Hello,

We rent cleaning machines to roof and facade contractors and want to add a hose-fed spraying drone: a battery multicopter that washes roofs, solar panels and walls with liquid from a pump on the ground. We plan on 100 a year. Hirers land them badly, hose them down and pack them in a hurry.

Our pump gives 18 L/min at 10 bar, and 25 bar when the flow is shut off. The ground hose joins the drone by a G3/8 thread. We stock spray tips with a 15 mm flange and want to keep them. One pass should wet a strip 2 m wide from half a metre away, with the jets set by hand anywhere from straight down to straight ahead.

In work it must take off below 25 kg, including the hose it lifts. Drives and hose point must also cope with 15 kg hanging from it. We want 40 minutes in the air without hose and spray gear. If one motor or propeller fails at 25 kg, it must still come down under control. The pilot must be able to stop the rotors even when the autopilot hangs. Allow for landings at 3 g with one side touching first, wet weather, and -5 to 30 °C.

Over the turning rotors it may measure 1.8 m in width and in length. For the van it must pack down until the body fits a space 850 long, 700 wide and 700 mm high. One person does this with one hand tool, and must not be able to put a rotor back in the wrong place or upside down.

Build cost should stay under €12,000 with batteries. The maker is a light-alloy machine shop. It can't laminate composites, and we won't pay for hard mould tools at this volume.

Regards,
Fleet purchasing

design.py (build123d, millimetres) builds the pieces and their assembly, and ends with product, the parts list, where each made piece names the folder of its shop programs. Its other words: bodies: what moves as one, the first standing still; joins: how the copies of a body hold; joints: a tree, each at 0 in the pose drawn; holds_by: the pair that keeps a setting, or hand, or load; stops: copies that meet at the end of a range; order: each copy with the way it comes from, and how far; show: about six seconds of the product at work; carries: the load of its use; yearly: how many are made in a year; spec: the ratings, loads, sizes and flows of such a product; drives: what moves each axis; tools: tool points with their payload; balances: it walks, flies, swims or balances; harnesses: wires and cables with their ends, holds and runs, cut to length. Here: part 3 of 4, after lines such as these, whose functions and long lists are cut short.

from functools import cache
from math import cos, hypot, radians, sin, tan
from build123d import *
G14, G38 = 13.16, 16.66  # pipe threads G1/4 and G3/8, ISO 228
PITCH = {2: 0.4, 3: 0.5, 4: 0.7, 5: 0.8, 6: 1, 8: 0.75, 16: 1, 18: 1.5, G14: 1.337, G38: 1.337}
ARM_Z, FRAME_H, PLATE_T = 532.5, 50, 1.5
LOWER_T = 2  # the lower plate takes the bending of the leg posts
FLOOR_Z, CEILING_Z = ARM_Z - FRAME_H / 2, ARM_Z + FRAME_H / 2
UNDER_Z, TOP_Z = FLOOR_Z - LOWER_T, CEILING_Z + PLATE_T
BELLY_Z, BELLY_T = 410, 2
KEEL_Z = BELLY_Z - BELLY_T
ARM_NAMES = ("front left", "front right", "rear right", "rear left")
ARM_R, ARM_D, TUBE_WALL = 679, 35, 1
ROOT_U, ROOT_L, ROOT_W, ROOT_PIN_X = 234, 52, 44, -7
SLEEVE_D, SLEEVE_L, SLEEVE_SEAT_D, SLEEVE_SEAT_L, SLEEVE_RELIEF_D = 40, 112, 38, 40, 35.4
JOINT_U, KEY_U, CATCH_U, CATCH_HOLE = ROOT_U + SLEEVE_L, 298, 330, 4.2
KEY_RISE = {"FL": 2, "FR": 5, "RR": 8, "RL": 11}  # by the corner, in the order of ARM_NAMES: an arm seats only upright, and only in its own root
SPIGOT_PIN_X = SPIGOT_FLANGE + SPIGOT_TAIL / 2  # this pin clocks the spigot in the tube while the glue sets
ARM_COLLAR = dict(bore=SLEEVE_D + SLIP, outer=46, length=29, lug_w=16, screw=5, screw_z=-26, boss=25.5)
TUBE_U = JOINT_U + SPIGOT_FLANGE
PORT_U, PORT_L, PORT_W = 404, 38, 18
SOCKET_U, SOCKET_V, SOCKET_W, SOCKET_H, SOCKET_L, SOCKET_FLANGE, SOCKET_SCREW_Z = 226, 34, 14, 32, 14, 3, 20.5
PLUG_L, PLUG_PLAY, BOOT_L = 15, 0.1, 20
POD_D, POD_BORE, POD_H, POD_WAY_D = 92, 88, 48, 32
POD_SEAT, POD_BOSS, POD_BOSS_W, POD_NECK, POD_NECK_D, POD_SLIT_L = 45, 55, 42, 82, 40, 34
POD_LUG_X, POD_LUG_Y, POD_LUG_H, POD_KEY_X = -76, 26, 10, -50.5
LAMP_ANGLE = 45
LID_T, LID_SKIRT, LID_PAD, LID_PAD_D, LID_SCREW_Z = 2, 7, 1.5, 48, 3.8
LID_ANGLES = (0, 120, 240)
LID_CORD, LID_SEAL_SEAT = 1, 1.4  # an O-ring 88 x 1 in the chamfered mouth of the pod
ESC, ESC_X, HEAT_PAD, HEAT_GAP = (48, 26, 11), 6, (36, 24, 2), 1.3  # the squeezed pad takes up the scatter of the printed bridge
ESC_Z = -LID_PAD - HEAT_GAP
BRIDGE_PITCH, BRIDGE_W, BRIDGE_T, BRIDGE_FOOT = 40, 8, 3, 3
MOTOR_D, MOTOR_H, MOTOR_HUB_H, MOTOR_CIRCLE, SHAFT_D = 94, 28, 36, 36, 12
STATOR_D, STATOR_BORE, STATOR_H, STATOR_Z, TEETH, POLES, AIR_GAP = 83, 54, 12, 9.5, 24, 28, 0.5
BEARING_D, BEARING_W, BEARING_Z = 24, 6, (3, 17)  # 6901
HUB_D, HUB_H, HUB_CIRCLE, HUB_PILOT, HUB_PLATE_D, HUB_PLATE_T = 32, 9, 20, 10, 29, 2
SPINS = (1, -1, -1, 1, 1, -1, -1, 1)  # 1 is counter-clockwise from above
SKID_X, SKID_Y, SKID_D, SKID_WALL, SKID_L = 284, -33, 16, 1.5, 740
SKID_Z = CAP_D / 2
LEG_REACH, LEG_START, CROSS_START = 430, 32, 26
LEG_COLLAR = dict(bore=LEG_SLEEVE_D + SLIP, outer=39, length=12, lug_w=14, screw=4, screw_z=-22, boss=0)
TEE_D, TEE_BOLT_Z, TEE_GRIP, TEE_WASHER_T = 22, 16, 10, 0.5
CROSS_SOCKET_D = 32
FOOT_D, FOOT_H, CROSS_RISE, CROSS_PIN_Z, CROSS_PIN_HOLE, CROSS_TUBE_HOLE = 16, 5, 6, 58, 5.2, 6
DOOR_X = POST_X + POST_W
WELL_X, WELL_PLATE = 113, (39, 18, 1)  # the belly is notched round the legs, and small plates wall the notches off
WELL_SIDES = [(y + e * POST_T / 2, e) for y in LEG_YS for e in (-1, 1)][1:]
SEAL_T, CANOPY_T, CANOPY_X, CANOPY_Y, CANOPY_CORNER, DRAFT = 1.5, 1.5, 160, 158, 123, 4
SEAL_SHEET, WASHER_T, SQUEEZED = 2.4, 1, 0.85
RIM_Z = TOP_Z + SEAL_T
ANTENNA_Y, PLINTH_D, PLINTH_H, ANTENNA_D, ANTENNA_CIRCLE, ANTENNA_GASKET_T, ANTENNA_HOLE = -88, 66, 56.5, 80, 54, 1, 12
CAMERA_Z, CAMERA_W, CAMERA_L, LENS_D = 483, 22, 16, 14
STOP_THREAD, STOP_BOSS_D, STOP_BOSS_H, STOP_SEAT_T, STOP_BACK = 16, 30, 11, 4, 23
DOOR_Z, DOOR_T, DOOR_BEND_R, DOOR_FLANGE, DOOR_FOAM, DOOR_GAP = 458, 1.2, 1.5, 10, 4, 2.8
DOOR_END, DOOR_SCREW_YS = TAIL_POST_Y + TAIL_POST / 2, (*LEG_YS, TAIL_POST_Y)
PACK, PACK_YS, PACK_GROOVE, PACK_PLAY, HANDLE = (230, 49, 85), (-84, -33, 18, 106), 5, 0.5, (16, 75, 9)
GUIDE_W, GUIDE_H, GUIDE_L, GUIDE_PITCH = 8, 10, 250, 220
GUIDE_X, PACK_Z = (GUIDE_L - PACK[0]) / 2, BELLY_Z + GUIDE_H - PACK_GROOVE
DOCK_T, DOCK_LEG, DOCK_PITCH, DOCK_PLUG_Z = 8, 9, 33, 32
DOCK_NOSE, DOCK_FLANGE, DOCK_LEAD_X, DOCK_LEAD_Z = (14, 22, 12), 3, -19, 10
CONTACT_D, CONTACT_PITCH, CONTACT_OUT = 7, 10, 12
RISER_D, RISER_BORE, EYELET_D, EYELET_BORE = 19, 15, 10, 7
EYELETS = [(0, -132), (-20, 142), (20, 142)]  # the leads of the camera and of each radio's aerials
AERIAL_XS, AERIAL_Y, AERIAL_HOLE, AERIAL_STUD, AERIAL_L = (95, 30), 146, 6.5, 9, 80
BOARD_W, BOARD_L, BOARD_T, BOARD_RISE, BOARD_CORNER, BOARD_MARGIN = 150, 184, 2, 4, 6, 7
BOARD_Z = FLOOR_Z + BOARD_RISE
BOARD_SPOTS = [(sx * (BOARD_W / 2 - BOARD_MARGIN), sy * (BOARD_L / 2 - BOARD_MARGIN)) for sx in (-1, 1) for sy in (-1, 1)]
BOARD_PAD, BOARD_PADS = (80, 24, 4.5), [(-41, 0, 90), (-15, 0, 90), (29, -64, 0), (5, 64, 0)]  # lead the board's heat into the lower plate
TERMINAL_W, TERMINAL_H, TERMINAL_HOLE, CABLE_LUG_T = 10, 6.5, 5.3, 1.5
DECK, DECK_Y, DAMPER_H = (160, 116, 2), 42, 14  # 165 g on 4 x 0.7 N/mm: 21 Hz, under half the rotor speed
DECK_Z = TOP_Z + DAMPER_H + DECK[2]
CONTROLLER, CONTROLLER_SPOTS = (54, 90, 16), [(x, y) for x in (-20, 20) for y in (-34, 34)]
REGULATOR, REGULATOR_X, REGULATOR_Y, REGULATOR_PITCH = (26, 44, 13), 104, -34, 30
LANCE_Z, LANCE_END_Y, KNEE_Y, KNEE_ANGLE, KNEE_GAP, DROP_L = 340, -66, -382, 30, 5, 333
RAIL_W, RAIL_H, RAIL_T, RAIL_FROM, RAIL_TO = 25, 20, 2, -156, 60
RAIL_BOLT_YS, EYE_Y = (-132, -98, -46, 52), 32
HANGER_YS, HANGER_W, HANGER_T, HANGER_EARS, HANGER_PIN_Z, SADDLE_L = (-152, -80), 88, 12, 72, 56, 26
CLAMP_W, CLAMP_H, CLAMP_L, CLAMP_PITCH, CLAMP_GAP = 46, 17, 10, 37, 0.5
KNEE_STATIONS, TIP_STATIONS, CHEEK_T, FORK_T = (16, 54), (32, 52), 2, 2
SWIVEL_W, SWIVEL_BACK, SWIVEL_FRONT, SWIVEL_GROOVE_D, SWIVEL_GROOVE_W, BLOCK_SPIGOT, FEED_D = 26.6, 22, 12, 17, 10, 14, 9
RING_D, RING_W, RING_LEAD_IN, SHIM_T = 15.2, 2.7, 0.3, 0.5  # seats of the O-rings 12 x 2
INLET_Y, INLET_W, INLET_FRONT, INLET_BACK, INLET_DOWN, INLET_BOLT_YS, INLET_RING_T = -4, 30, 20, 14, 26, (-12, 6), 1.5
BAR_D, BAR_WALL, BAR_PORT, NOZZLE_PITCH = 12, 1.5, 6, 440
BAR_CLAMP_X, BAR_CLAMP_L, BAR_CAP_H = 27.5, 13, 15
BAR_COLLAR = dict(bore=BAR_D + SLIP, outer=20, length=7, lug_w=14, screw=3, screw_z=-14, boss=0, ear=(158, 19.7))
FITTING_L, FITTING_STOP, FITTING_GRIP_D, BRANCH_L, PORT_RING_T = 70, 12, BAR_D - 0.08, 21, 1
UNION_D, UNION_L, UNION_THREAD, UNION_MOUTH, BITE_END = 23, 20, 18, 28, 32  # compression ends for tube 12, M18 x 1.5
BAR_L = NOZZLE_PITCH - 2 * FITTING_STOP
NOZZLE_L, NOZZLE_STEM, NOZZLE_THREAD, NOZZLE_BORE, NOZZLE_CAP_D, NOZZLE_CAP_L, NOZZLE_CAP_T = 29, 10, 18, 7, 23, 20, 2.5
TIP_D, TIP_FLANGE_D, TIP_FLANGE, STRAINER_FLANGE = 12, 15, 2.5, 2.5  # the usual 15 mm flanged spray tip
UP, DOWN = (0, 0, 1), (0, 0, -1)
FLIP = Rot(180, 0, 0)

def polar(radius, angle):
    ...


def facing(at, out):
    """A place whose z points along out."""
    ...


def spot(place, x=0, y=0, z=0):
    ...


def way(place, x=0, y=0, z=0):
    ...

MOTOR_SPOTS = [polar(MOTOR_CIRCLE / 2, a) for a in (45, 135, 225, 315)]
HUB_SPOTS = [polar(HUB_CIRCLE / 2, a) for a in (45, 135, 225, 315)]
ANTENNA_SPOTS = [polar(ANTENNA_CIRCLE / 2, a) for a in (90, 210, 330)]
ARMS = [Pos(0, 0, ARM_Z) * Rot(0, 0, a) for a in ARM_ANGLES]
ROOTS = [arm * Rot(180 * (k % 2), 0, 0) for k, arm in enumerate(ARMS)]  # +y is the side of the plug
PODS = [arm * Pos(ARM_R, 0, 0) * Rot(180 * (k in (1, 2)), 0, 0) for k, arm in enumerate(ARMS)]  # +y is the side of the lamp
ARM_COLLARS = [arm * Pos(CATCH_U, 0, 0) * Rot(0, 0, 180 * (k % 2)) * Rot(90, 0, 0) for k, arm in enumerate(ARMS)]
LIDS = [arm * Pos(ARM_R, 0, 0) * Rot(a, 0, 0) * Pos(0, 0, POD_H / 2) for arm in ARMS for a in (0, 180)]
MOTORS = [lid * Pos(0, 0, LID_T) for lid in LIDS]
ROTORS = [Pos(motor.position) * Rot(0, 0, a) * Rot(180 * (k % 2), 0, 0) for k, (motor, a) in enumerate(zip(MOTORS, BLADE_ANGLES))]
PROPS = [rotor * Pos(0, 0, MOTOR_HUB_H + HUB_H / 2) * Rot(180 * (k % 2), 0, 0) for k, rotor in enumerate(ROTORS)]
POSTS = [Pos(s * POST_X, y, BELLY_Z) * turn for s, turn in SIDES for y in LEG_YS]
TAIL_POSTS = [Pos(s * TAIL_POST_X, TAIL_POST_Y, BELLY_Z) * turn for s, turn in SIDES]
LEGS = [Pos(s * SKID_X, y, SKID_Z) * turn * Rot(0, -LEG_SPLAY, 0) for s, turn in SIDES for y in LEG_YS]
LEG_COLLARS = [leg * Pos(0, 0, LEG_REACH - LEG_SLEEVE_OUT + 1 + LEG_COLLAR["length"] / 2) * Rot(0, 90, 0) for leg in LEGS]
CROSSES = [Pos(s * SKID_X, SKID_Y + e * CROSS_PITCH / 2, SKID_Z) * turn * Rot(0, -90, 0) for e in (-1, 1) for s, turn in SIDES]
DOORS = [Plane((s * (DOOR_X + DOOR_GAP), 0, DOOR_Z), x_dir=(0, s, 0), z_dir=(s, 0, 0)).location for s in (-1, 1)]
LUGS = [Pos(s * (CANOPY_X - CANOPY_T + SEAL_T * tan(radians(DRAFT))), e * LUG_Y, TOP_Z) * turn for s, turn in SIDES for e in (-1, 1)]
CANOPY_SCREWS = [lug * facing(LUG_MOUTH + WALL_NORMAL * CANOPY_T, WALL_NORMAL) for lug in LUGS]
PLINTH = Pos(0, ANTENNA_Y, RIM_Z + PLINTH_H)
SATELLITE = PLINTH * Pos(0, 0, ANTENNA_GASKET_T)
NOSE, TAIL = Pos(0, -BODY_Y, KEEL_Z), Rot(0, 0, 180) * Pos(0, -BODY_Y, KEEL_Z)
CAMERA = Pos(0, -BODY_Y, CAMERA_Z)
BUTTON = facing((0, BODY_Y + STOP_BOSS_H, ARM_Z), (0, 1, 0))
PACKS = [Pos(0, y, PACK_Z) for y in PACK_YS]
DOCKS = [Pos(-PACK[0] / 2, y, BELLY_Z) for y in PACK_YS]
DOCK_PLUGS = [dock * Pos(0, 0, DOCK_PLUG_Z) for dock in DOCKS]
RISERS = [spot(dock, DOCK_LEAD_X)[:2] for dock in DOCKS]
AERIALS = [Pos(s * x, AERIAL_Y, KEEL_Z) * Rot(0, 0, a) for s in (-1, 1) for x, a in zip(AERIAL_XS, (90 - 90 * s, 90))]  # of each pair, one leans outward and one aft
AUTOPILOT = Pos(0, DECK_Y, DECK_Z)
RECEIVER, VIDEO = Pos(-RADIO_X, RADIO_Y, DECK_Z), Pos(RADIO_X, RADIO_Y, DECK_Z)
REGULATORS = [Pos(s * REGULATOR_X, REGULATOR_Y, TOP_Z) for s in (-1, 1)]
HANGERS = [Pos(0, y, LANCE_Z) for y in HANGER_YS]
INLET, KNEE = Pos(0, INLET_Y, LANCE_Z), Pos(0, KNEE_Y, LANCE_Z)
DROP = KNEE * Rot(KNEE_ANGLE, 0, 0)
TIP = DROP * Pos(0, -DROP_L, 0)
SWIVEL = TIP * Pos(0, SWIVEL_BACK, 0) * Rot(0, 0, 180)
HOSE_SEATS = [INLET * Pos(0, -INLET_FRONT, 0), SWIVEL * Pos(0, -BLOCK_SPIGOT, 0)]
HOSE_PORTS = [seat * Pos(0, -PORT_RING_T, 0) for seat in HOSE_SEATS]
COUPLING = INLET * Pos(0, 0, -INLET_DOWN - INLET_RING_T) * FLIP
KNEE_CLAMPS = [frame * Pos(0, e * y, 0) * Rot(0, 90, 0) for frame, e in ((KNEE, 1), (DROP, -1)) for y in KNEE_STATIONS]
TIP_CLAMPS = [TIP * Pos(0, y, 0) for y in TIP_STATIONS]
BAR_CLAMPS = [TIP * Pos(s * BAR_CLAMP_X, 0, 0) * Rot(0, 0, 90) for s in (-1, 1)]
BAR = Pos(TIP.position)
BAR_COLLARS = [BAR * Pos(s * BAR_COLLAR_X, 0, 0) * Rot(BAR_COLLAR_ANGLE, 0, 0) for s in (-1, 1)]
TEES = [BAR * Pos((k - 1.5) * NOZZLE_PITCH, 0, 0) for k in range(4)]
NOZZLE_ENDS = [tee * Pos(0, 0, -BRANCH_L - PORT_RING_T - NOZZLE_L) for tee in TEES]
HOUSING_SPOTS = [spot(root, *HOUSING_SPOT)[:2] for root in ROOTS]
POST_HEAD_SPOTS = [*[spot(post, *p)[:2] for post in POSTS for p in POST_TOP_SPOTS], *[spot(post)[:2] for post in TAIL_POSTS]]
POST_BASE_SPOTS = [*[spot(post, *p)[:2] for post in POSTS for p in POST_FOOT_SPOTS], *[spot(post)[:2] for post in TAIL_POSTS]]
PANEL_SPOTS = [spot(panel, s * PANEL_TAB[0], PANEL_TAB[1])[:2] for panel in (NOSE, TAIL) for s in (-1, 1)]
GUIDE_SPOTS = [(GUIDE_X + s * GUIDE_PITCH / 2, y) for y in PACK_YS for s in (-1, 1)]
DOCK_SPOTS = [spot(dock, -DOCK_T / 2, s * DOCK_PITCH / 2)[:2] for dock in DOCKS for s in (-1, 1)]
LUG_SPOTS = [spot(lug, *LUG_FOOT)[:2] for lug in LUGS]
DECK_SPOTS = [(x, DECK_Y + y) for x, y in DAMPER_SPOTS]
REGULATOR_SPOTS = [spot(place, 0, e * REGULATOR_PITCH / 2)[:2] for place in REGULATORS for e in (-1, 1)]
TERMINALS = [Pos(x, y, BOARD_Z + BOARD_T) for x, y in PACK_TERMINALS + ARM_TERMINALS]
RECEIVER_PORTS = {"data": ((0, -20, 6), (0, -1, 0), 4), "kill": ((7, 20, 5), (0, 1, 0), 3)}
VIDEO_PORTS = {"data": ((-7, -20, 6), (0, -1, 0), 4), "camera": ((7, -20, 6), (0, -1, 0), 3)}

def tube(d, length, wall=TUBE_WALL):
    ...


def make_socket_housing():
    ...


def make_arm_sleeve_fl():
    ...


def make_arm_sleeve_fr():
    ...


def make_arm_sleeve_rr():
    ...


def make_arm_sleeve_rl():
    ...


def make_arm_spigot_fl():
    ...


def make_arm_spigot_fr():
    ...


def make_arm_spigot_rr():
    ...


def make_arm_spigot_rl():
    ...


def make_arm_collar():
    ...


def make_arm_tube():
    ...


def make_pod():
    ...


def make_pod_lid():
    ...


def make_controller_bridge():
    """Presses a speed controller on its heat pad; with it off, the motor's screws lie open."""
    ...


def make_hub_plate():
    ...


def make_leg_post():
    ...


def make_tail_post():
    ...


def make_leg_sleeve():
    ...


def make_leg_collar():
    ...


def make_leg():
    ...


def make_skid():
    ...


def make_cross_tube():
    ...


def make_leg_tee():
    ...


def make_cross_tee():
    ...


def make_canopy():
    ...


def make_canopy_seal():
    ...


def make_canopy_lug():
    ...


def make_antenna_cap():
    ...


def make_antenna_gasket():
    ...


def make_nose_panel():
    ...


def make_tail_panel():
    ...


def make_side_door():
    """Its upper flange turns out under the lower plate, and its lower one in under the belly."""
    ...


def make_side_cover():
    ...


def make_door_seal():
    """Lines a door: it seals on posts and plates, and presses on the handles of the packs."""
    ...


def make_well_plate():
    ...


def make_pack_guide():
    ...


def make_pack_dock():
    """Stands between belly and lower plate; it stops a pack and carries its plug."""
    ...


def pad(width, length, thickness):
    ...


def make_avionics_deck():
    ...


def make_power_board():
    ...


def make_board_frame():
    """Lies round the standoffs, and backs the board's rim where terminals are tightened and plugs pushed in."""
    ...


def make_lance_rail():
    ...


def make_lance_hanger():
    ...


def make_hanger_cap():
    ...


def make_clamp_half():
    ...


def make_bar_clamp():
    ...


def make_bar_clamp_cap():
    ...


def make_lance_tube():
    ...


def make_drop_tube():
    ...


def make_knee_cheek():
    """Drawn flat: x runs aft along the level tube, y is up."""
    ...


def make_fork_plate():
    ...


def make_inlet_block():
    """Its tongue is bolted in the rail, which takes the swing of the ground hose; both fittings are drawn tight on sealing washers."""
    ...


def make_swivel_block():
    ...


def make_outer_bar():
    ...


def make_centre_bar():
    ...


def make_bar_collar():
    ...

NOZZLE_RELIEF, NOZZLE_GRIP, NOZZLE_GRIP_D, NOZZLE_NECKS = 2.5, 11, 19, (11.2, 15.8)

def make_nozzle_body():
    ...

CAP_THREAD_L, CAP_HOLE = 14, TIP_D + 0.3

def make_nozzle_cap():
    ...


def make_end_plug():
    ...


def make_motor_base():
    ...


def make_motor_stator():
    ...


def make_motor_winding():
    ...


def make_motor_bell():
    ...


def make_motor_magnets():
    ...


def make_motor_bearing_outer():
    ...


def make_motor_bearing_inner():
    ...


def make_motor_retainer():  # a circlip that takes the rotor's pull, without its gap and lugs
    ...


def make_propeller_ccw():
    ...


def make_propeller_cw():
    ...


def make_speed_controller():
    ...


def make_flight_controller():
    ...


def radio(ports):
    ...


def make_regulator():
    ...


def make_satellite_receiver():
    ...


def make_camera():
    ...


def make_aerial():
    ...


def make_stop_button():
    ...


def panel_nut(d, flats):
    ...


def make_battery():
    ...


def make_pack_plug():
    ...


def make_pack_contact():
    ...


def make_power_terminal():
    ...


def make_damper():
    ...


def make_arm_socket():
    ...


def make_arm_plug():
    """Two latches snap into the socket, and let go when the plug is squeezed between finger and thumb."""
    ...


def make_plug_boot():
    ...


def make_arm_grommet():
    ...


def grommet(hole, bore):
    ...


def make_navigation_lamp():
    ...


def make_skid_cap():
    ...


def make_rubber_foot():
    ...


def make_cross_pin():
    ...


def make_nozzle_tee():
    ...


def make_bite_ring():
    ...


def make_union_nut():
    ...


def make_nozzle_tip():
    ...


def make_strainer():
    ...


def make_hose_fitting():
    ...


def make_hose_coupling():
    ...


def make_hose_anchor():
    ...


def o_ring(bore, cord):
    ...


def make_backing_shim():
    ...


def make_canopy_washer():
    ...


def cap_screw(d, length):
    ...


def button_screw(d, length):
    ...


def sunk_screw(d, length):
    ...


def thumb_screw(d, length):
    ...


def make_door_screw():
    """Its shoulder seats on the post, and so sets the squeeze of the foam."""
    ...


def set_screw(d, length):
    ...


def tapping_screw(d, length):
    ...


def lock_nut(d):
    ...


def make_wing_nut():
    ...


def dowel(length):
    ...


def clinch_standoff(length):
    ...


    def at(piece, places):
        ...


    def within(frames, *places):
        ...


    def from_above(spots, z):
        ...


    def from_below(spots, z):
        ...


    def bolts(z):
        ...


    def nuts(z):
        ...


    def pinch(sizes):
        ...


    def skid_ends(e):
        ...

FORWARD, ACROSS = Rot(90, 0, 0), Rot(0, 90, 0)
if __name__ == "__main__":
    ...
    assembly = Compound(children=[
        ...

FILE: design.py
        ARMS[0] * Pos(ROOT_U, 0, 0) * make_arm_sleeve_fl(),  # Arm sleeve FL
        ARMS[1] * Pos(ROOT_U, 0, 0) * make_arm_sleeve_fr(),  # Arm sleeve FR
        ARMS[2] * Pos(ROOT_U, 0, 0) * make_arm_sleeve_rr(),  # Arm sleeve RR
        ARMS[3] * Pos(ROOT_U, 0, 0) * make_arm_sleeve_rl(),  # Arm sleeve RL
        *at(dowel(FRAME_H), within(ARMS, Pos(ROOT_U + ROOT_PIN_X, 0, -FRAME_H / 2))),  # Sleeve pin
        *at(dowel(SLEEVE_D), [arm * Pos(KEY_U, SLEEVE_D / 2, rise) * FORWARD for arm, rise in zip(ARMS, KEY_RISE.values())]),  # Key pin
        *at(make_arm_collar(), ARM_COLLARS),  # Arm collar
        *at(cap_screw(5, 16), within(ARM_COLLARS, pinch(ARM_COLLAR))),  # Arm pinch screw
        *at(thumb_screw(4, 14), within(ARMS, Pos(CATCH_U, 0, ARM_COLLAR["boss"]))),  # Catch screw
        *at(make_socket_housing(), within(ROOTS, Pos(SOCKET_U, SOCKET_V, 0))),  # Socket housing
        *at(tapping_screw(2.9, 9.5), from_below(HOUSING_SPOTS, UNDER_Z) + from_above(HOUSING_SPOTS, TOP_Z)),  # Housing screw
        *at(make_arm_socket(), within(ROOTS, Pos(SOCKET_U, SOCKET_V, 0))),  # Arm socket
        *at(tapping_screw(2.2, 9.5), within(ROOTS, *[Pos(SOCKET_U + SOCKET_FLANGE, SOCKET_V, s * SOCKET_SCREW_Z) * ACROSS for s in (-1, 1)])),  # Socket screw
        *at(make_arm_plug(), within(ROOTS, Pos(SOCKET_U + SOCKET_FLANGE, SOCKET_V, 0))),  # Arm plug
        *at(make_plug_boot(), within(ROOTS, Pos(SOCKET_U + SOCKET_FLANGE + PLUG_L, SOCKET_V, 0))),  # Plug boot
        ARMS[0] * Pos(JOINT_U, 0, 0) * make_arm_spigot_fl(),  # Arm spigot FL
        ARMS[1] * Pos(JOINT_U, 0, 0) * make_arm_spigot_fr(),  # Arm spigot FR
        ARMS[2] * Pos(JOINT_U, 0, 0) * make_arm_spigot_rr(),  # Arm spigot RR
        ARMS[3] * Pos(JOINT_U, 0, 0) * make_arm_spigot_rl(),  # Arm spigot RL
        *at(dowel(ARM_D), within(ARMS, Pos(JOINT_U + SPIGOT_PIN_X, ARM_D / 2, 0) * FORWARD)),  # Spigot pin
        *at(make_arm_tube(), within(ROOTS, Pos(TUBE_U, 0, 0))),  # Arm tube
        *at(make_arm_grommet(), within(ROOTS, Pos(PORT_U, 0, 0))),  # Arm grommet
        *at(make_pod(), PODS),  # Pod
        *at(cap_screw(3, 16), within(ARMS, *[Pos(ARM_R + POD_LUG_X, s * POD_LUG_Y, POD_LUG_H / 2) for s in (-1, 1)])),  # Pod bolt
        *at(lock_nut(3), within(ARMS, *[Pos(ARM_R + POD_LUG_X, s * POD_LUG_Y, -POD_LUG_H / 2) * FLIP for s in (-1, 1)])),  # Pod nut
        *at(set_screw(4, 6), within(PODS, Pos(POD_KEY_X, 0, POD_BOSS_W / 2))),  # Pod key screw, thread lock
        *at(make_navigation_lamp(), within(PODS, Rot(0, 0, LAMP_ANGLE) * Pos(POD_D / 2, 0, 0) * ACROSS)),  # Navigation lamp
        *at(make_pod_lid(), LIDS),  # Pod lid
        *at(o_ring(POD_BORE, LID_CORD), within(LIDS, Pos(0, 0, -LID_CORD / 2))),  # Lid O-ring
        *at(button_screw(3, 8), within(LIDS, *[Rot(0, 0, a) * Pos(POD_D / 2, 0, -LID_SCREW_Z) * ACROSS for a in LID_ANGLES])),  # Lid screw, thread lock
        *at(pad(*HEAT_PAD), within(LIDS, Pos(0, 0, ESC_Z))),  # Heat pad
        *at(make_speed_controller(), within(LIDS, Pos(ESC_X, 0, ESC_Z) * FLIP)),  # Speed controller
        *at(make_controller_bridge(), within(LIDS, Pos(0, 0, -LID_PAD) * FLIP)),  # Controller bridge
        *at(button_screw(3, 6), within(LIDS, *from_below([(0, s * BRIDGE_PITCH / 2) for s in (-1, 1)], -LID_PAD - BRIDGE_FOOT))),  # Bridge screw, thread lock
        *at(sunk_screw(4, 10), within(LIDS, *from_below(MOTOR_SPOTS, -LID_PAD))),  # Motor screw, thread lock
        *at(make_motor_base(), MOTORS),  # Motor base
        *at(make_motor_stator(), within(MOTORS, Pos(0, 0, STATOR_Z))),  # Motor stator
        *at(make_motor_winding(), within(MOTORS, Pos(0, 0, STATOR_Z))),  # Motor winding
        *at(make_motor_bearing_outer(), within(MOTORS, *[Pos(0, 0, z) for z in BEARING_Z])),  # Motor bearing outer
        *at(make_motor_bearing_inner(), within(ROTORS, *[Pos(0, 0, z) for z in BEARING_Z])),  # Motor bearing inner
        *at(make_motor_retainer(), within(ROTORS, Pos(0, 0, BEARING_Z[0]) * FLIP)),  # Motor retainer
        *at(make_motor_bell(), ROTORS),  # Motor bell
        *at(make_motor_magnets(), within(ROTORS, Pos(0, 0, STATOR_Z))),  # Motor magnets
        *at(make_propeller_ccw(), [place for place, spin in zip(PROPS, SPINS) if spin > 0]),  # Propeller CCW
        *at(make_propeller_cw(), [place for place, spin in zip(PROPS, SPINS) if spin < 0]),  # Propeller CW
        *at(make_hub_plate(), within(ROTORS, Pos(0, 0, MOTOR_HUB_H + HUB_H))),  # Hub plate
        *at(button_screw(3, 16), within(ROTORS, *from_above(HUB_SPOTS, MOTOR_HUB_H + HUB_H + HUB_PLATE_T))),  # Hub screw, thread lock
        *at(make_leg_post(), POSTS),  # Leg post
        *at(make_tail_post(), TAIL_POSTS),  # Tail post
        *at(make_well_plate(), [Plane((s * (DOOR_X - WELL_PLATE[0] / 2), y, BELLY_Z + WELL_PLATE[1] / 2), (1, 0, 0), (0, e, 0)).location for s in (-1, 1) for y, e in WELL_SIDES]),  # Well plate
        *at(button_screw(4, 8), from_above(POST_HEAD_SPOTS, FLOOR_Z) + from_below(POST_BASE_SPOTS, KEEL_Z)),  # Post screw, thread lock
        *at(make_leg_sleeve(), within(LEGS, Pos(0, 0, LEG_REACH))),  # Leg sleeve
        *at(make_leg_collar(), LEG_COLLARS),  # Leg collar
        *at(cap_screw(4, 12), within(LEG_COLLARS, pinch(LEG_COLLAR))),  # Leg pinch screw
        *at(make_leg(), within(LEGS, Pos(0, 0, LEG_START))),  # Leg
        *at(make_leg_tee(), LEGS),  # Leg tee
        *at(make_cross_tee(), CROSSES),  # Cross tee
        *at(tube(7, TEE_WASHER_T, 1.9), within(LEGS + CROSSES, *[facing((s * TEE_GRIP / 2, 0, TEE_BOLT_Z), (s, 0, 0)) for s in (1, -1)])),  # Tee washer
        *at(cap_screw(3, 16), within(LEGS + CROSSES, facing((TEE_GRIP / 2 + TEE_WASHER_T, 0, TEE_BOLT_Z), (1, 0, 0)))),  # Tee bolt
        *at(lock_nut(3), within(LEGS + CROSSES, facing((-TEE_GRIP / 2 - TEE_WASHER_T, 0, TEE_BOLT_Z), (-1, 0, 0)))),  # Tee nut
        *at(make_cross_tube(), within(CROSSES[::2], Pos(CROSS_RISE, 0, CROSS_START))),  # Cross tube
        *at(make_cross_pin(), [Pos(0, CROSS_SOCKET_D / 2, 0) * facing(spot(cross, CROSS_RISE, 0, CROSS_PIN_Z), (0, 1, 0)) for cross in CROSSES]),  # Cross pin
        *at(make_rubber_foot(), from_above([spot(cross)[:2] for cross in CROSSES], FOOT_H)),  # Rubber foot
        *at(make_skid(), [Pos(s * SKID_X, SKID_Y + SKID_L / 2, SKID_Z) * FORWARD for s in (-1, 1)]),  # Skid
        *at(make_skid_cap(), skid_ends(-1)),  # Front skid cap
        *at(make_skid_cap(), skid_ends(1)),  # Rear skid cap
        *at(make_pack_guide(), [Pos(GUIDE_X, y, z) for z in (BELLY_Z + GUIDE_H / 2, UNDER_Z - GUIDE_H / 2) for y in PACK_YS]),  # Pack guide

        *at(tapping_screw(2.9, 9.5), from_below(GUIDE_SPOTS, KEEL_Z) + from_above(GUIDE_SPOTS, FLOOR_Z)),  # Guide screw
        *at(make_pack_dock(), DOCKS),  # Pack dock
        *at(tapping_screw(2.9, 9.5), from_below(DOCK_SPOTS, KEEL_Z) + from_above(DOCK_SPOTS, FLOOR_Z)),  # Dock screw
        *at(make_pack_plug(), DOCK_PLUGS),  # Pack plug
        *at(make_pack_contact(), within(DOCK_PLUGS, *[Pos(0, s * CONTACT_PITCH / 2, 0) for s in (-1, 1)])),  # Pack contact
        *at(tapping_screw(2.9, 9.5), within(DOCK_PLUGS, *[facing((-DOCK_T - DOCK_FLANGE, s * DOCK_PITCH / 2, 0), (-1, 0, 0)) for s in (-1, 1)])),  # Pack plug screw
        *at(make_battery(), PACKS),  # Battery
        *at(grommet(RISER_D, RISER_BORE), from_above(RISERS, UNDER_Z)),  # Lead grommet
        *at(grommet(EYELET_D, EYELET_BORE), from_above(EYELETS, UNDER_Z)),  # Small grommet
        *at(make_aerial(), AERIALS),  # Aerial
        *at(panel_nut(6, 9), within(AERIALS, Pos(0, 0, BELLY_T))),  # Aerial nut
        *at(pad(*BOARD_PAD), [Pos(x, y, FLOOR_Z) * Rot(0, 0, a) for x, y, a in BOARD_PADS]),  # Board heat pad
        *at(clinch_standoff(LOWER_T + BOARD_RISE), from_above(BOARD_SPOTS, UNDER_Z)),  # Board standoff
        Pos(0, 0, FLOOR_Z) * make_board_frame(),  # Board frame
        Pos(0, 0, BOARD_Z) * make_power_board(),  # Power board
        *at(make_power_terminal(), TERMINALS),  # Power terminal
        *at(button_screw(5, 8), within(TERMINALS, Pos(0, 0, TERMINAL_H + CABLE_LUG_T))),  # Terminal screw, thread lock
        *at(button_screw(3, 6), from_above(BOARD_SPOTS, BOARD_Z + BOARD_T)),  # Board screw, thread lock
        *at(make_damper(), from_above(DECK_SPOTS, TOP_Z)),  # Damper
        Pos(0, DECK_Y, TOP_Z + DAMPER_H) * make_avionics_deck(),  # Avionics deck
        *at(button_screw(3, 5), from_below(DECK_SPOTS, CEILING_Z) + from_above(DECK_SPOTS, DECK_Z)),  # Damper screw, thread lock
        AUTOPILOT * make_flight_controller(),  # Flight controller
        *at(button_screw(3, 6), within([AUTOPILOT], *from_below(CONTROLLER_SPOTS, -DECK[2]))),  # Controller screw, thread lock
        RECEIVER * radio(RECEIVER_PORTS),  # Control receiver
        VIDEO * radio(VIDEO_PORTS),  # Video radio
        *at(make_regulator(), REGULATORS),  # Regulator
        *at(button_screw(3, 6), from_below(REGULATOR_SPOTS, CEILING_Z)),  # Regulator screw, thread lock
        NOSE * make_nose_panel(),  # Nose panel
        TAIL * make_tail_panel(),  # Tail panel
        *at(tapping_screw(2.9, 9.5), from_below(PANEL_SPOTS, KEEL_Z) + from_above(PANEL_SPOTS, TOP_Z)),  # Panel screw
        CAMERA * make_camera(),  # Camera
        *at(cap_screw(2, 6), [CAMERA * facing((s * (CAMERA_W / 2 + 3), CAMERA_L / 2, 0), (s, 0, 0)) for s in (-1, 1)]),  # Camera screw, thread lock
        BUTTON * make_stop_button(),  # Stop button
        BUTTON * Pos(0, 0, -STOP_SEAT_T) * FLIP * panel_nut(STOP_THREAD, 19),  # Button nut
        DOORS[0] * make_side_cover(),  # Side cover
        DOORS[1] * make_side_door(),  # Side door
        *at(make_door_seal(), [DOORS[0] * Rot(0, 180, 0), DOORS[1] * Pos(0, 0, -DOOR_FOAM)]),  # Door seal
        *at(make_door_screw(), [door * Pos(s * y, 0, DOOR_T) for s, door in zip((-1, 1), DOORS) for y in DOOR_SCREW_YS]),  # Door screw
        *at(make_canopy_lug(), LUGS),  # Canopy lug
        *at(button_screw(3, 8), from_below(LUG_SPOTS, CEILING_Z)),  # Lug screw, thread lock
        Pos(0, 0, TOP_Z) * make_canopy_seal(),  # Canopy seal
        Pos(0, 0, RIM_Z) * make_canopy(),  # Canopy
        *at(make_canopy_washer(), CANOPY_SCREWS),  # Canopy washer
        *at(button_screw(3, 8), within(CANOPY_SCREWS, Pos(0, 0, SQUEEZED * WASHER_T))),  # Canopy screw
        SATELLITE * make_satellite_receiver(),  # Satellite receiver
        PLINTH * make_antenna_gasket(),  # Antenna gasket
        PLINTH * Pos(0, 0, SQUEEZED * ANTENNA_GASKET_T) * make_antenna_cap(),  # Antenna cap
        *at(tapping_screw(2.9, 9.5), within([PLINTH], *from_below(ANTENNA_SPOTS, -CANOPY_T))),  # Antenna screw
        Pos(0, 0, KEEL_Z) * make_lance_rail(),  # Lance rail
        *at(button_screw(4, 10), [Pos(0, y, BELLY_Z) for y in RAIL_BOLT_YS]),  # Rail bolt
        *at(lock_nut(4), [Pos(0, y, KEEL_Z - RAIL_T) * FLIP for y in RAIL_BOLT_YS]),  # Rail nut
        Pos(0, EYE_Y, BELLY_Z) * button_screw(6, 12),  # Anchor bolt, thread lock
        Pos(0, EYE_Y, KEEL_Z - RAIL_T) * FLIP * make_hose_anchor(),  # Hose anchor
        *at(make_lance_hanger(), HANGERS),  # Lance hanger
        *at(thumb_screw(5, 60), within(HANGERS, Pos(HANGER_EARS / 2, HANGER_T / 2, HANGER_PIN_Z) * ACROSS)),  # Release screw
        *at(make_hanger_cap(), within(HANGERS, Pos(0, -SADDLE_L / 2 - 1, 0))),  # Hanger cap
        *at(cap_screw(4, 25), within(within(HANGERS, Pos(0, -SADDLE_L / 2 - 1, 0)), *bolts(CLAMP_H))),  # Hanger screw, thread lock
        Pos(0, LANCE_END_Y, LANCE_Z) * FORWARD * make_lance_tube(),  # Lance tube
        INLET * make_inlet_block(),  # Inlet block
        *at(cap_screw(4, 35), [INLET * facing((RAIL_W / 2, y, HANGER_PIN_Z), (1, 0, 0)) for y in INLET_BOLT_YS]),  # Inlet bolt
        *at(lock_nut(4), [INLET * facing((-RAIL_W / 2, y, HANGER_PIN_Z), (-1, 0, 0)) for y in INLET_BOLT_YS]),  # Inlet nut
        COUPLING * FLIP * tube(21, INLET_RING_T, 2.1),  # Inlet sealing ring
        COUPLING * make_hose_coupling(),  # Hose coupling
        *at(make_hose_fitting(), within(HOSE_PORTS, FORWARD)),  # Hose fitting
        *at(make_clamp_half(), within(KNEE_CLAMPS + TIP_CLAMPS, Pos(0, 0, 0), FLIP)),  # Clamp half
        *at(make_knee_cheek(), [KNEE * Plane.YZ.offset(x).location for x in (CLAMP_H, -CLAMP_H - CHEEK_T)]),  # Knee cheek
        *at(cap_screw(4, 45), within(KNEE_CLAMPS[:2], *bolts(CLAMP_H + CHEEK_T))),  # Knee bolt
        *at(lock_nut(4), within(KNEE_CLAMPS[:2], *nuts(-CLAMP_H - CHEEK_T))),  # Knee nut
        *at(cap_screw(4, 50), within(KNEE_CLAMPS[2:], *bolts(CLAMP_H + CHEEK_T))),  # Long knee bolt
        *at(make_wing_nut(), within(KNEE_CLAMPS[2:], *nuts(-CLAMP_H - CHEEK_T)) + within(BAR_CLAMPS, *nuts(-CLAMP_H - FORK_T))),  # Wing nut
        DROP * Pos(0, -KNEE_GAP, 0) * FORWARD * make_drop_tube(),  # Drop tube
        TIP * Pos(0, 0, -CLAMP_H - FORK_T) * make_fork_plate(),  # Fork plate
        *at(cap_screw(4, 45), within(TIP_CLAMPS, *bolts(CLAMP_H))),  # Fork bolt
        *at(lock_nut(4), within(TIP_CLAMPS, *nuts(-CLAMP_H - FORK_T))),  # Fork nut
        SWIVEL * make_swivel_block(),  # Swivel block
        *at(o_ring(BAR_D, 2), [BAR * Pos(s * (SWIVEL_W - RING_W) / 2, 0, 0) * ACROSS for s in (-1, 1)]),  # Swivel O-ring
        *at(make_backing_shim(), [BAR * facing((s * SWIVEL_W / 2, 0, 0), (s, 0, 0)) for s in (-1, 1)]),  # Backing shim
        *at(make_bar_clamp(), within(BAR_CLAMPS, FLIP)),  # Bar clamp
        *at(make_bar_clamp_cap(), BAR_CLAMPS),  # Bar clamp cap
        *at(cap_screw(4, 45), within(BAR_CLAMPS, *bolts(BAR_CAP_H))),  # Bar clamp bolt
        BAR * Pos(-BAR_L / 2, 0, 0) * ACROSS * make_centre_bar(),  # Centre bar
        *at(make_bar_collar(), BAR_COLLARS),  # Bar collar
        *at(cap_screw(3, 12), within(BAR_COLLARS, pinch(BAR_COLLAR))),  # Bar pinch screw
        *at(make_outer_bar(), within(TEES[::2], Pos(FITTING_STOP, 0, 0) * ACROSS)),  # Outer bar
        *at(make_nozzle_tee(), TEES),  # Nozzle tee
        *at(make_bite_ring(), within(TEES, Rot(0, -90, 0), ACROSS)),  # Bite ring
        *at(make_union_nut(), within(TEES, Rot(0, -90, 0), ACROSS)),  # Union nut
        *at(make_end_plug(), [place * facing((s * FITTING_L / 2, 0, 0), (s, 0, 0)) for place, s in ((TEES[0], -1), (TEES[3], 1))]),  # End plug
        *at(tube(17, PORT_RING_T, 1.85), within(TEES, Pos(0, 0, -BRANCH_L) * FLIP) + within(HOSE_SEATS, FORWARD)),  # Port sealing ring
        *at(make_nozzle_body(), within(TEES, Pos(0, 0, -BRANCH_L - PORT_RING_T))),  # Nozzle body
        *at(make_strainer(), NOZZLE_ENDS),  # Strainer
        *at(make_nozzle_tip(), within(NOZZLE_ENDS, Pos(0, 0, -STRAINER_FLANGE))),  # Nozzle tip
        *at(make_nozzle_cap(), within(NOZZLE_ENDS, Pos(0, 0, -STRAINER_FLANGE - TIP_FLANGE))),  # Nozzle cap
    ])


def some(piece, count=1, k=0):
    """The names of the k-th set of so many copies."""
    return [f"{piece}-{k * count + n + 1}" for n in range(count)]


def made(material, finish, *names, **more):
    return {name: {"folder": name.lower().replace(" ", "_"), "material": material, "finish": finish, **more} for name in names}


def bought(name, finish, grams, **more):
    return {"bought": name, "finish": finish, "grams": grams, **more}


def standard(name, *pieces, finish="stainless steel"):
    return {piece: {"bought": name, "finish": finish} for piece in pieces}


def thread(d, start, end, male=False):
    return {"male": male, "d": d, "pitch": PITCH[d], "from": list(start), "to": list(end)}


def put(copies, come=None, travel=40, **more):
    return {"put": [copies] if isinstance(copies, str) else copies, **({"from": list(come), "travel": travel} if come else {}), **more}


def group(name, steps, come, travel):
    return [{"group": name, "steps": steps}, put("@" + name, come, travel)]


ALLOY, STRONG, BLACK, CARBON, SHELL = "aluminium 6061-T6", "aluminium 7075-T6", "#1d1d1f anodised", "#353537 anodised", "#2a2a2c plastic"
MOTOR = "brushless outrunner motor 8312, 120 rpm/V, 44.4 V, 1400 W, sensorless"
PLUG = "hybrid cable plug 2+6 pins, 75 A, 500 V, IP65, with squeeze latches and boot"
PACK_PLUG = "blind-mate panel plug 2 pins, 125 A, 100 V, IP67, floating contacts, with moulded-on AWG6 leads"
TEE = "compression tee fitting 12 x G1/4 x 12, glass-filled polyamide, with fluted nuts and stainless bite rings, 25 bar"
PIECES = {
    **made(STRONG, CARBON, "Upper plate", "Belly plate", "Side wall", "Well plate", "Knee cheek", "Fork plate", "Hub plate", "Skid"),
    **made(ALLOY, CARBON, "Lower plate"),  # HRB 60: soft enough for clinch standoffs
    **made(ALLOY, CARBON, "Arm tube", "Leg", "Cross tube", "Lance tube", "Drop tube"),
    **made(ALLOY, BLACK, "Root bracket", "Arm sleeve FL", "Arm sleeve FR", "Arm sleeve RR", "Arm sleeve RL", "Arm collar",
           "Arm spigot FL", "Arm spigot FR", "Arm spigot RR", "Arm spigot RL", "Pod", "Pod lid", "Leg post", "Tail post",
           "Leg sleeve", "Canopy lug", "Lance rail", "Lance hanger", "Hanger cap", "Clamp half", "Bar clamp", "Bar clamp cap", "Bar collar"),
    **made(ALLOY, "#a82a36 anodised", "Standoff", "Leg collar"),
    **made(ALLOY, "aluminium", "Centre bar", "Outer bar"),
    **made("aluminium 5052-H32", CARBON, "Side door", "Side cover"),
    **made("PA12", SHELL, "Leg tee", "Cross tee", "Nose panel", "Tail panel", "Antenna cap", "Controller bridge", "Pack dock", "Board frame"),
    **made("PA12", "#444548 plastic", "Socket housing"),
    **made("ASA", "#39393b plastic", "Canopy"),
    **made("foam", "black rubber", "Canopy seal", "Door seal"),
    **made("rubber EPDM", "black rubber", "Antenna gasket"),
    **made("phenolic laminate", SHELL, "Avionics deck"),
    **made("FR4", "green plastic", "Power board"),
    **made("acetal (POM)", SHELL, "End plug", "Inlet block", "Swivel block", "Pack guide"),
    **made("acetal (POM)", SHELL, "Nozzle body", threads=[thread(G14, (0, 0, NOZZLE_RELIEF), (0, 0, NOZZLE_STEM), True),
                                                          thread(NOZZLE_THREAD, (0, 0, -NOZZLE_GRIP - NOZZLE_RELIEF), (0, 0, -NOZZLE_L), True)]),
    **made("acetal (POM)", SHELL, "Nozzle cap",
           threads=[thread(NOZZLE_THREAD, (0, 0, NOZZLE_CAP_L - NOZZLE_CAP_T), (0, 0, NOZZLE_CAP_L - NOZZLE_CAP_T - CAP_THREAD_L))]),
    "Motor base": bought(MOTOR, BLACK, 42, material="aluminium", threads=[thread(4, (x, y, 0), (x, y, 8)) for x, y in MOTOR_SPOTS]),
    "Motor stator": bought(MOTOR, "steel", 101),
    "Motor winding": bought(MOTOR, "copper", 58),
    "Motor bearing outer": bought(MOTOR, "steel", 7),
    "Motor bearing inner": bought(MOTOR, "steel", 4),
    "Motor retainer": bought(MOTOR, "steel", 0.5),
    "Motor bell": bought(MOTOR, "#141415 paint", 58, material="aluminium", threads=[thread(3, (x, y, MOTOR_HUB_H), (x, y, MOTOR_HUB_H - 8)) for x, y in HUB_SPOTS]),
    "Motor magnets": bought(MOTOR, "nickel", 49),
    "Propeller CCW": bought("carbon propeller 26 x 8.5 inch, counter-clockwise", "#58595b plastic", 66, material="carbon fibre"),
    "Propeller CW": bought("carbon propeller 26 x 8.5 inch, clockwise", "#58595b plastic", 66, material="carbon fibre"),
    "Speed controller": bought("potted speed controller (ESC) 60 A, 12S, with current limit and solder tabs", "#2c4f8a paint", 32),
    "Heat pad": bought("thermal gap pad 36 x 24 x 2, soft silicone, adhesive on one side", "#8fa3b8 plastic", 4, material="silicone"),
    "Board heat pad": bought("thermal gap pad 80 x 24 x 4.5, soft silicone, insulating, adhesive on one side", "#8fa3b8 plastic", 18, material="silicone"),
    "Power terminal": bought("solder-in screw terminal M5, REDCUBE 74655095, tinned brass, 85 A", "nickel", 4, material="brass",
                             threads=[thread(5, (0, 0, TERMINAL_H), (0, 0, 0))]),
    "Navigation lamp": bought("LED navigation lamp 5 V 0.5 W, M8, smoked lens", "#3a3a3e plastic", 4, threads=[thread(8, (0, 0, 0), (0, 0, -8), True)]),
    "Arm socket": bought("hybrid panel socket 2+6 pins, 75 A, 500 V, IP65", "#f0b93a plastic", 11),
    "Arm plug": bought(PLUG, "#f0b93a plastic", 12),
    "Plug boot": bought(PLUG, "black plastic", 3),
    "Canopy washer": bought("sealing washer 3.2 x 7.2 x 1, EPDM", "black rubber", 0.1, material="rubber EPDM"),
    "Arm grommet": bought("oval grommet 34 x 16, EPDM", "black rubber", 1, material="rubber EPDM"),
    "Lead grommet": bought("round grommet 15 x 19 x 2, EPDM", "black rubber", 1, material="rubber EPDM"),
    "Small grommet": bought("round grommet 7 x 10 x 2, EPDM", "black rubber", 0.5, material="rubber EPDM"),
    "Cross pin": bought("detent pin 5 x 32 with sprung ball, stainless", "blackened steel", 8),
    "Front skid cap": bought("ribbed end cap for tube 16, EPDM, red", "#ee2a22 plastic", 18, material="rubber EPDM"),
    "Rear skid cap": bought("ribbed end cap for tube 16, EPDM, black", "black rubber", 18, material="rubber EPDM"),
    "Battery": bought("lithium polymer battery 6S 22.2 V 17 Ah 15C, slide-in case IP65 with handle and blind-mate socket, protection by a 150 A 80 V fuse, "
                      "thermistor and balance socket for the charger", "#30343c plastic", 2050),
    "Pack plug": bought(PACK_PLUG, "black plastic", 14, material="PA6-GF30"),
    "Pack contact": bought(PACK_PLUG, "brass", 8, material="brass"),
    "Damper": bought("hollow silicone damper 14 x 14, 0.7 N/mm, M3 both ends", "black rubber", 2, material="silicone",
                     threads=[thread(3, (0, 0, 0), (0, 0, 4.4)), thread(3, (0, 0, DAMPER_H), (0, 0, DAMPER_H - 4.4))]),
    "Flight controller": bought("flight controller 5 V 3 W, three IMUs, barometer, two supply inputs", "#d9731a paint", 75,
                                threads=[thread(3, (x, y, 0), (x, y, 5.5)) for x, y in CONTROLLER_SPOTS]),
    "Control receiver": bought("radio control receiver 2.4 GHz, 5 V, with switched output and two U.FL sockets", "black plastic", 16),
    "Video radio": bought("video transmitter 5.8 GHz, 5 V 3 W, two U.FL sockets", "#70747a plastic", 22),
    "Aerial": bought("bulkhead whip aerial 2.4 and 5.8 GHz, M6, sealed, with coax lead and U.FL plug", "black plastic", 10, threads=[thread(6, (0, 0, 0), (0, 0, AERIAL_STUD), True)]),
    "Aerial nut": bought("thin panel nut M6, serrated", "nickel", 1, threads=[thread(6, (0, 0, 0), (0, 0, 3))]),
    "Regulator": bought("potted step-down regulator 60 V to 5 V 5 A, with leads", "#2c4f8a paint", 22,
                        threads=[thread(3, (0, e * REGULATOR_PITCH / 2, 0), (0, e * REGULATOR_PITCH / 2, 5.5)) for e in (-1, 1)]),
    "Satellite receiver": bought("GNSS receiver with antenna and compass, 5 V, with lead", "white plastic", 24),
    "Camera": bought("FPV camera 22 x 22, 5 V, with lead", "black plastic", 12,
                     threads=[thread(2, (s * CAMERA_W / 2, CAMERA_L / 2, 0), (s * (CAMERA_W / 2 - 4), CAMERA_L / 2, 0)) for s in (-1, 1)]),
    "Hose anchor": bought("eye nut DIN 582 M6, stainless", "stainless steel", 45, threads=[thread(6, (0, 0, 0), (0, 0, 8.5))]),
    "Hose coupling": bought("quick-coupling plug G3/8, stainless 316, 35 bar", "stainless steel", 40, threads=[thread(G38, (0, 0, 0), (0, 0, -10), True)]),
    "Hose fitting": bought("push-in fitting G1/4 for hose 12, 25 bar", "nickel", 16, threads=[thread(G14, (0, 0, 0), (0, 0, -9), True)]),
    "Nozzle tee": bought(TEE, SHELL, 16, material="PA6-GF30", threads=[thread(G14, (0, 0, -BRANCH_L), (0, 0, NOZZLE_STEM + 2 - BRANCH_L)),
                                                                       *[thread(UNION_THREAD, (s * 14, 0, 0), (s * UNION_MOUTH, 0, 0), True) for s in (-1, 1)]]),
    "Union nut": bought(TEE, SHELL, 4, material="PA6-GF30", threads=[thread(UNION_THREAD, (0, 0, FITTING_L / 2 - UNION_L), (0, 0, BITE_END))]),
    "Bite ring": bought(TEE, "stainless steel", 2.5),
    "Inlet sealing ring": bought("sealing washer G3/8, 16.8 x 21 x 1.5, polyamide", SHELL, 0.2, material="PA6"),
    "Port sealing ring": bought("sealing washer G1/4, 13.3 x 17 x 1, polyamide", SHELL, 0.1, material="PA6"),
    "Nozzle tip": bought("flat fan spray tip 110 degrees, 4.5 L/min at 10 bar", "#d0342c plastic", 2, material="acetal (POM)"),
    "Strainer": bought("nozzle strainer 50 mesh with FKM gasket", "#3b62b0 plastic", 1, material="rubber FKM"),  # only its rim is rubber, the rest is steel mesh
    **{name: bought(f"knurled thumb screw M{d}x{length}, head 16, with nylon patch", "blackened steel", grams, threads=[thread(d, (0, 0, run - length), (0, 0, -length), True)])
       for name, d, length, run, grams in (("Catch screw", 4, 14, 14, 5), ("Release screw", 5, 60, 16, 14))},
    "Door screw": bought("knurled shoulder thumb screw M4x8, shoulder 5 x 4, head 16, with nylon patch", "blackened steel", 6,
                         threads=[thread(4, (0, 0, -DOOR_T - DOOR_GAP), (0, 0, -DOOR_T - DOOR_GAP - 8), True)]),
    "Stop button": bought("latching mushroom stop switch M16, twist release, normally open contact, IP67, 60 V 1 A, with a 10 kilohm resistor soldered across the contact", "red plastic", 14, threads=[thread(STOP_THREAD, (0, 0, 0), (0, 0, 4 - STOP_BACK), True)]),
    "Wing nut": bought("wing nut M4 with nylon insert, stainless", "stainless steel", 2, threads=[thread(4, (0, 0, 0), (0, 0, 5.2))]),
    "Button nut": bought("thin panel nut M16 x 1", "nickel", 3, threads=[thread(STOP_THREAD, (0, 0, 0), (0, 0, 3))]),
    "Backing shim": bought("shim washer DIN 988 12 x 18 x 0.5, stainless", "stainless steel", 0.5),
    **standard("FOOT 16x5", "Rubber foot", finish="black rubber"),
    **standard("ORING 88x1", "Lid O-ring", finish="black rubber"),
    **standard("ORING 12x2", "Swivel O-ring", finish="black rubber"),
    **standard("ISO7380 M3x5", "Damper screw, thread lock"),
    **standard("ISO7380 M3x6", "Board screw, thread lock", "Controller screw, thread lock",
               "Regulator screw, thread lock", "Bridge screw, thread lock"),
    **standard("ISO7380 M3x8", "Standoff screw, thread lock", "Lid screw, thread lock", "Lug screw, thread lock", "Canopy screw", finish="blackened steel"),
    **standard("ISO7380 M3x16", "Hub screw, thread lock"),
    **standard("ISO7380 M4x8", "Bracket screw, thread lock", "Post screw, thread lock"),
    **standard("ISO7380 M4x10", "Rail bolt"),
    **standard("ISO7380 M5x8", "Terminal screw, thread lock"),
    **standard("ISO7380 M6x12", "Anchor bolt, thread lock"),
    **standard("ISO10642 M4x10", "Motor screw, thread lock"),
    **standard("ISO4762 M2x6", "Camera screw, thread lock"),
    **standard("ISO4762 M3x12", "Bar pinch screw"),
    **standard("ISO4762 M3x16", "Pod bolt", "Tee bolt"),
    **standard("ISO4762 M4x12", "Leg pinch screw"),
    **standard("ISO4762 M4x25", "Hanger screw, thread lock"),
    **standard("ISO4762 M4x35", "Inlet bolt"),
    **standard("ISO4762 M4x45", "Knee bolt", "Fork bolt", "Bar clamp bolt"),
    **standard("ISO4762 M4x50", "Long knee bolt"),
    **standard("ISO4762 M5x16", "Arm pinch screw"),
    **standard("ISO4026 M4x6", "Pod key screw, thread lock"),
    **standard("ISO10511 M3", "Pod nut", "Tee nut"),
    **standard("ISO10511 M4", "Rail nut", "Inlet nut", "Knee nut", "Fork nut"),
    **standard("ISO7089 M3", "Tee washer"),
    **standard("ISO2338 5x50", "Sleeve pin"),
    **standard("ISO2338 5x40", "Key pin"),
    **standard("ISO2338 5x35", "Spigot pin"),
    **standard("STANDOFF M3x6", "Board standoff"),
    **standard("TAPPING 2.9x9.5", "Housing screw", "Panel screw", "Antenna screw", "Guide screw", "Dock screw", "Pack plug screw"),
    **standard("TAPPING 2.2x9.5", "Socket screw"),
}

ROTOR_NAMES = [f"{arm} {level} rotor" for arm in ARM_NAMES for level in ("upper", "lower")]
PROP_NAMES = [f"Propeller {'CCW' if spin > 0 else 'CW'}-{SPINS[:k + 1].count(spin)}" for k, spin in enumerate(SPINS)]
SLEEVES, SPIGOTS = ([f"{piece} {root}-1" for root in KEY_RISE] for piece in ("Arm sleeve", "Arm spigot"))
BOARD_IN = "Board screw, thread lock-1"
LEFT, RIGHT, FRONT, BACK = (-1, 0, 0), (1, 0, 0), (0, -1, 0), (0, 1, 0)


def motor_turning(k):
    return [*some("Motor bell", 1, k), *some("Motor magnets", 1, k), *some("Motor bearing inner", 2, k), *some("Motor retainer", 1, k)]


def motor_fixed(k):
    return [*some("Motor base", 1, k), *some("Motor stator", 1, k), *some("Motor winding", 1, k), *some("Motor bearing outer", 2, k)]


def pairs(first, second, count, how, share=1):
    """Joins each copy of first to its copy of second; share of them go on one."""
    return [[f"{first}-{n + 1}", f"{second}-{n // share + 1}", how] for n in range(count)]


JOINS = [
    *[join for n, (sleeve, spigot) in enumerate(zip(SLEEVES, SPIGOTS), 1) for join in (
        [sleeve, f"Root bracket-{n}", "glue"], [f"Key pin-{n}", sleeve, "press"], [f"Arm collar-{n}", sleeve, "clamp"],
        [spigot, f"Arm tube-{n}", "glue"], [f"Spigot pin-{n}", spigot, "press"], [sleeve, spigot, "clamp"])],
    *pairs("Sleeve pin", "Root bracket", 4, "press"),  # all pins with retaining compound
    *pairs("Pod", "Arm tube", 4, "clamp"), *pairs("Arm plug", "Arm socket", 4, "snap"),
    *pairs("Heat pad", "Speed controller", 8, "glue"),
    *pairs("Leg sleeve", "Leg post", 4, "glue"), *pairs("Leg collar", "Leg sleeve", 4, "clamp"), *pairs("Leg sleeve", "Leg", 4, "clamp"),
    *pairs("Leg tee", "Leg", 4, "glue"), *pairs("Leg tee", "Skid", 4, "clamp", 2),
    *pairs("Cross pin", "Cross tee", 4, "snap"), *pairs("Rubber foot", "Cross tee", 4, "glue"),
    *[[f"Cross tee-{n + 1}", f"Skid-{n % 2 + 1}", "clamp"] for n in range(4)],
    *pairs("Front skid cap", "Skid", 2, "press"), *pairs("Rear skid cap", "Skid", 2, "press"),
    *pairs("Board standoff", "Lower plate", 4, "press", 4),  # self-clinching
    *pairs("Power terminal", "Power board", 16, "solder", 16), *pairs("Board heat pad", "Lower plate", 4, "glue", 4),
    # A bead of silicone, which peels off for service, closes the seams round the electronics bay
    *[[wall, "Lower plate-1", "glue"] for wall in (*some("Side wall", 2), "Nose panel-1", "Tail panel-1")], *pairs("Tail post", "Tail panel", 2, "glue", 2),
    *[[f"Well plate-{n}", f"Leg post-{post}", "glue"] for n, post in enumerate((1, 2, 2, 3, 4, 4), 1)],
    ["Door seal-1", "Side cover-1", "glue"], ["Door seal-2", "Side door-1", "glue"],
    ["Control receiver-1", "Avionics deck-1", "glue"], ["Video radio-1", "Avionics deck-1", "glue"],  # double-sided tape that peels off
    ["Satellite receiver-1", "Antenna gasket-1", "glue"],  # the same tape
    ["Antenna gasket-1", "Canopy-1", "glue"], ["Canopy seal-1", "Upper plate-1", "glue"],
    *pairs("Hanger cap", "Lance tube", 2, "clamp", 2),
    *[[half, "Lance tube-1" if n < 2 else "Drop tube-1", "clamp"] for n, half in enumerate(some("Clamp half", 12)[::2])],  # one join for each bolted pair
    # Each union nut closes its bite ring on the tube and wedges it in the tee's cone: the joint neither pulls out nor turns
    *[[f"Bite ring-{n}", held, "crimp"] for n, held in enumerate(("End plug-1", *2 * ["Outer bar-1"], *2 * ["Centre bar-1"], *2 * ["Outer bar-2"], "End plug-2"), 1)],
    *pairs("Bar collar", "Centre bar", 2, "clamp", 2),
]


def root_steps(k):
    n, out = k + 1, way(ARMS[k], x=1)
    return [*group(f"root {n}", [put(f"Root bracket-{n}"), put(SLEEVES[k], out, 50), put(f"Sleeve pin-{n}", UP, 55), put(f"Key pin-{n}", way(ARMS[k], y=1), 50),
                                 put(f"Arm collar-{n}", out), put(f"Arm pinch screw-{n}", UP)], UP, 60),
            *group(f"socket {n}", [put(f"Socket housing-{n}"), put(f"Arm socket-{n}", out), put(some("Socket screw", 2, k), out)], UP, 60)]


def post_steps(k):
    n, down = k + 1, way(LEGS[k], z=-1)
    return group(f"post {n}", [put(f"Leg post-{n}"), put(f"Leg sleeve-{n}", down, 50)], DOWN, 40)


def tee_bolt_steps(k):
    frame = (LEGS + CROSSES)[k]
    return [put(name, way(frame, x=s)) for name, s in zip([*some("Tee washer", 2, k), f"Tee bolt-{k + 1}", f"Tee nut-{k + 1}"], (1, -1, 1, -1))]


def gear_steps(side):
    legs, down = (2 * side, 2 * side + 1), way(LEGS[2 * side], z=-1)
    collars = [step for k in legs for step in (put(f"Leg collar-{k + 1}", down), put(f"Leg pinch screw-{k + 1}", way(LEG_COLLARS[k], y=1), 30))]
    tees = [step for k, end in zip(legs, (FRONT, BACK)) for step in (put(f"Leg tee-{k + 1}", end, 320), *tee_bolt_steps(k))]
    return collars + group(f"gear {side + 1}", [put(f"Skid-{side + 1}"), *tees, put(some("Leg", 2, side), way(LEGS[2 * side], z=1))], down, 90)


def cross_steps(k):
    return group(f"cross {k + 1}", [put(f"Cross tube-{k + 1}"), put(f"Cross tee-{2 * k + 1}", LEFT, 60), put(f"Cross tee-{2 * k + 2}", RIGHT, 60),
                                    put(some("Cross pin", 2, k), BACK), put(some("Rubber foot", 2, k), DOWN),
                                    *tee_bolt_steps(4 + 2 * k), *tee_bolt_steps(5 + 2 * k)], (FRONT, BACK)[k], 160)


def drive_steps(k):
    n, inward = k + 1, way(LIDS[k], z=-1)
    steps = [put(motor_fixed(k) + motor_turning(k)), put(f"Pod lid-{n}", inward), put(some("Motor screw, thread lock", 4, k), inward),
             *[put(f"{piece}-{n}", inward) for piece in ("Lid O-ring", "Heat pad", "Speed controller", "Controller bridge")], put(some("Bridge screw, thread lock", 2, k), inward)]
    screws = [put(name, way(LIDS[k], *polar(1, a)), 20) for name, a in zip(some("Lid screw, thread lock", 3, k), LID_ANGLES)]
    return group(f"drive {n}", steps, way(LIDS[k], z=1), 40) + screws


def arm_steps(k):
    n, out = k + 1, way(ARMS[k], x=1)
    steps = [put(f"Arm tube-{n}"), put(SPIGOTS[k], way(ARMS[k], x=-1)), put(f"Spigot pin-{n}", way(ARMS[k], y=1)),
             put(f"Arm grommet-{n}", way(ROOTS[k], y=1)), put(f"Pod-{n}", out, 50),
             put(f"Pod key screw, thread lock-{n}", way(PODS[k], z=1)), put(some("Pod bolt", 2, k), UP), put(some("Pod nut", 2, k), DOWN),
             put(f"Navigation lamp-{n}", way(PODS[k], *polar(1, LAMP_ANGLE))), *drive_steps(2 * k), *drive_steps(2 * k + 1)]
    return [*group(f"arm {n}", steps, out, 80), put(f"Catch screw-{n}", UP), put([f"Arm plug-{n}", f"Plug boot-{n}"], out, 25)]


def nozzle_steps(k):
    return [put(f"{piece}-{k + 1}", DOWN) for piece in ("Port sealing ring", "Nozzle body", "Strainer", "Nozzle tip", "Nozzle cap")]


def fitting(k):
    return [f"Nozzle tee-{k + 1}", *some("Bite ring", 2, k), *some("Union nut", 2, k)]


def tool_steps():
    """The split clamps are stacked loosely on their bolts first, and slide over their tubes as units."""
    over, under, ahead, behind = way(DROP, z=1), way(DROP, z=-1), way(DROP, y=-1), way(DROP, y=1)
    halves = some("Clamp half", 12)

    def stacked(name, upper, bolts, lower, come, travel):
        return group(name, [put(upper), put(bolts, over, 50), put(lower, under)], come, travel)

    bar = [put("Swivel block-1"), put("Port sealing ring-6", behind), put("Hose fitting-2", behind), put("Centre bar-1", RIGHT, 250), put("Drop tube-1", behind, 50)]
    for k, side in enumerate((LEFT, RIGHT)):
        bar += [*[put(f"{piece}-{k + 1}", side, 220) for piece in ("Swivel O-ring", "Backing shim", "Bar collar")], put(f"Bar pinch screw-{k + 1}", way(BAR_COLLARS[k], y=1)),
                *stacked(f"bar clamp {k + 1}", f"Bar clamp cap-{k + 1}", some("Bar clamp bolt", 2, k), f"Bar clamp-{k + 1}", side, 220),
                *stacked(f"tip clamp {k + 1}", halves[8 + 2 * k], some("Fork bolt", 2, k), halves[9 + 2 * k], behind, DROP_L)]
    bar += [put("Fork plate-1", under), put(some("Fork nut", 4) + some("Wing nut", 4, 1), under),
            *[put(names, LEFT) for names in (fitting(1), "Outer bar-1", fitting(0), "End plug-1")],
            *[put(names, RIGHT) for names in (fitting(2), "Outer bar-2", fitting(3), "End plug-2")], *[step for k in range(4) for step in nozzle_steps(k)]]
    knee = [put("Knee cheek-1"), put(some("Knee bolt", 4) + some("Long knee bolt", 4), RIGHT, 60), put(halves[0:8:2], LEFT, 60), put(halves[1:8:2], LEFT),
            put("Knee cheek-2", LEFT), put(some("Knee nut", 4) + some("Wing nut", 4), LEFT)]
    lance = [put("Lance tube-1"), put("Lance hanger-1", BACK, 130), put("Lance hanger-2", BACK, 60), put(some("Hanger cap", 2), UP, 80),
             put(some("Hanger screw, thread lock", 4), UP, 80), *group("knee", knee, FRONT, 70), *group("spray bar", bar, ahead, 70)]
    inlet = [put("Inlet block-1"), put("Port sealing ring-5", FRONT), put("Hose fitting-1", FRONT), put("Inlet sealing ring-1", DOWN), put("Hose coupling-1", DOWN)]
    return [*group("inlet", inlet, DOWN, 40), put(some("Inlet bolt", 2), RIGHT), put(some("Inlet nut", 2), LEFT),
            *group("tool", lance, DOWN, 40), put(some("Release screw", 2), RIGHT, 62)]

def dock_steps(k):
    return group(f"dock {k + 1}", [put(f"Pack dock-{k + 1}"), put([f"Pack plug-{k + 1}", *some("Pack contact", 2, k)], LEFT), put(some("Pack plug screw", 2, k), LEFT)], DOWN, 40)


# The pinch screws of arms, legs and cross tees go in loose, and are drawn tight once the tube is in
ORDER = [
    put("Lower plate-1"), put(some("Board standoff", 4), DOWN), put(some("Lead grommet", 4) + some("Small grommet", 3) + some("Board heat pad", 4), UP),
    put(some("Pack guide", 4, 1), DOWN), put(some("Guide screw", 8, 1), UP),
    put(some("Tail post", 2), DOWN), put(some("Post screw, thread lock", 2, 4), UP),
    put(some("Standoff", 8), UP), put(some("Standoff screw, thread lock", 8), DOWN, 120),
    *[step for k in range(4) for step in root_steps(k)], put(some("Bracket screw, thread lock", 16), DOWN, 120),
    *[step for k in range(4) for step in post_steps(k)], put(some("Post screw, thread lock", 8), UP, 70),
    *[step for k in range(4) for step in dock_steps(k)], put(some("Dock screw", 8, 1), UP, 70),
    put("Board frame-1", UP, 60), *group("board", [put("Power board-1"), put(some("Power terminal", 16), UP)], UP, 60), put(some("Board screw, thread lock", 4), UP, 60),
    put(some("Terminal screw, thread lock", 16), UP, 60), put(some("Side wall", 2), UP, 60),
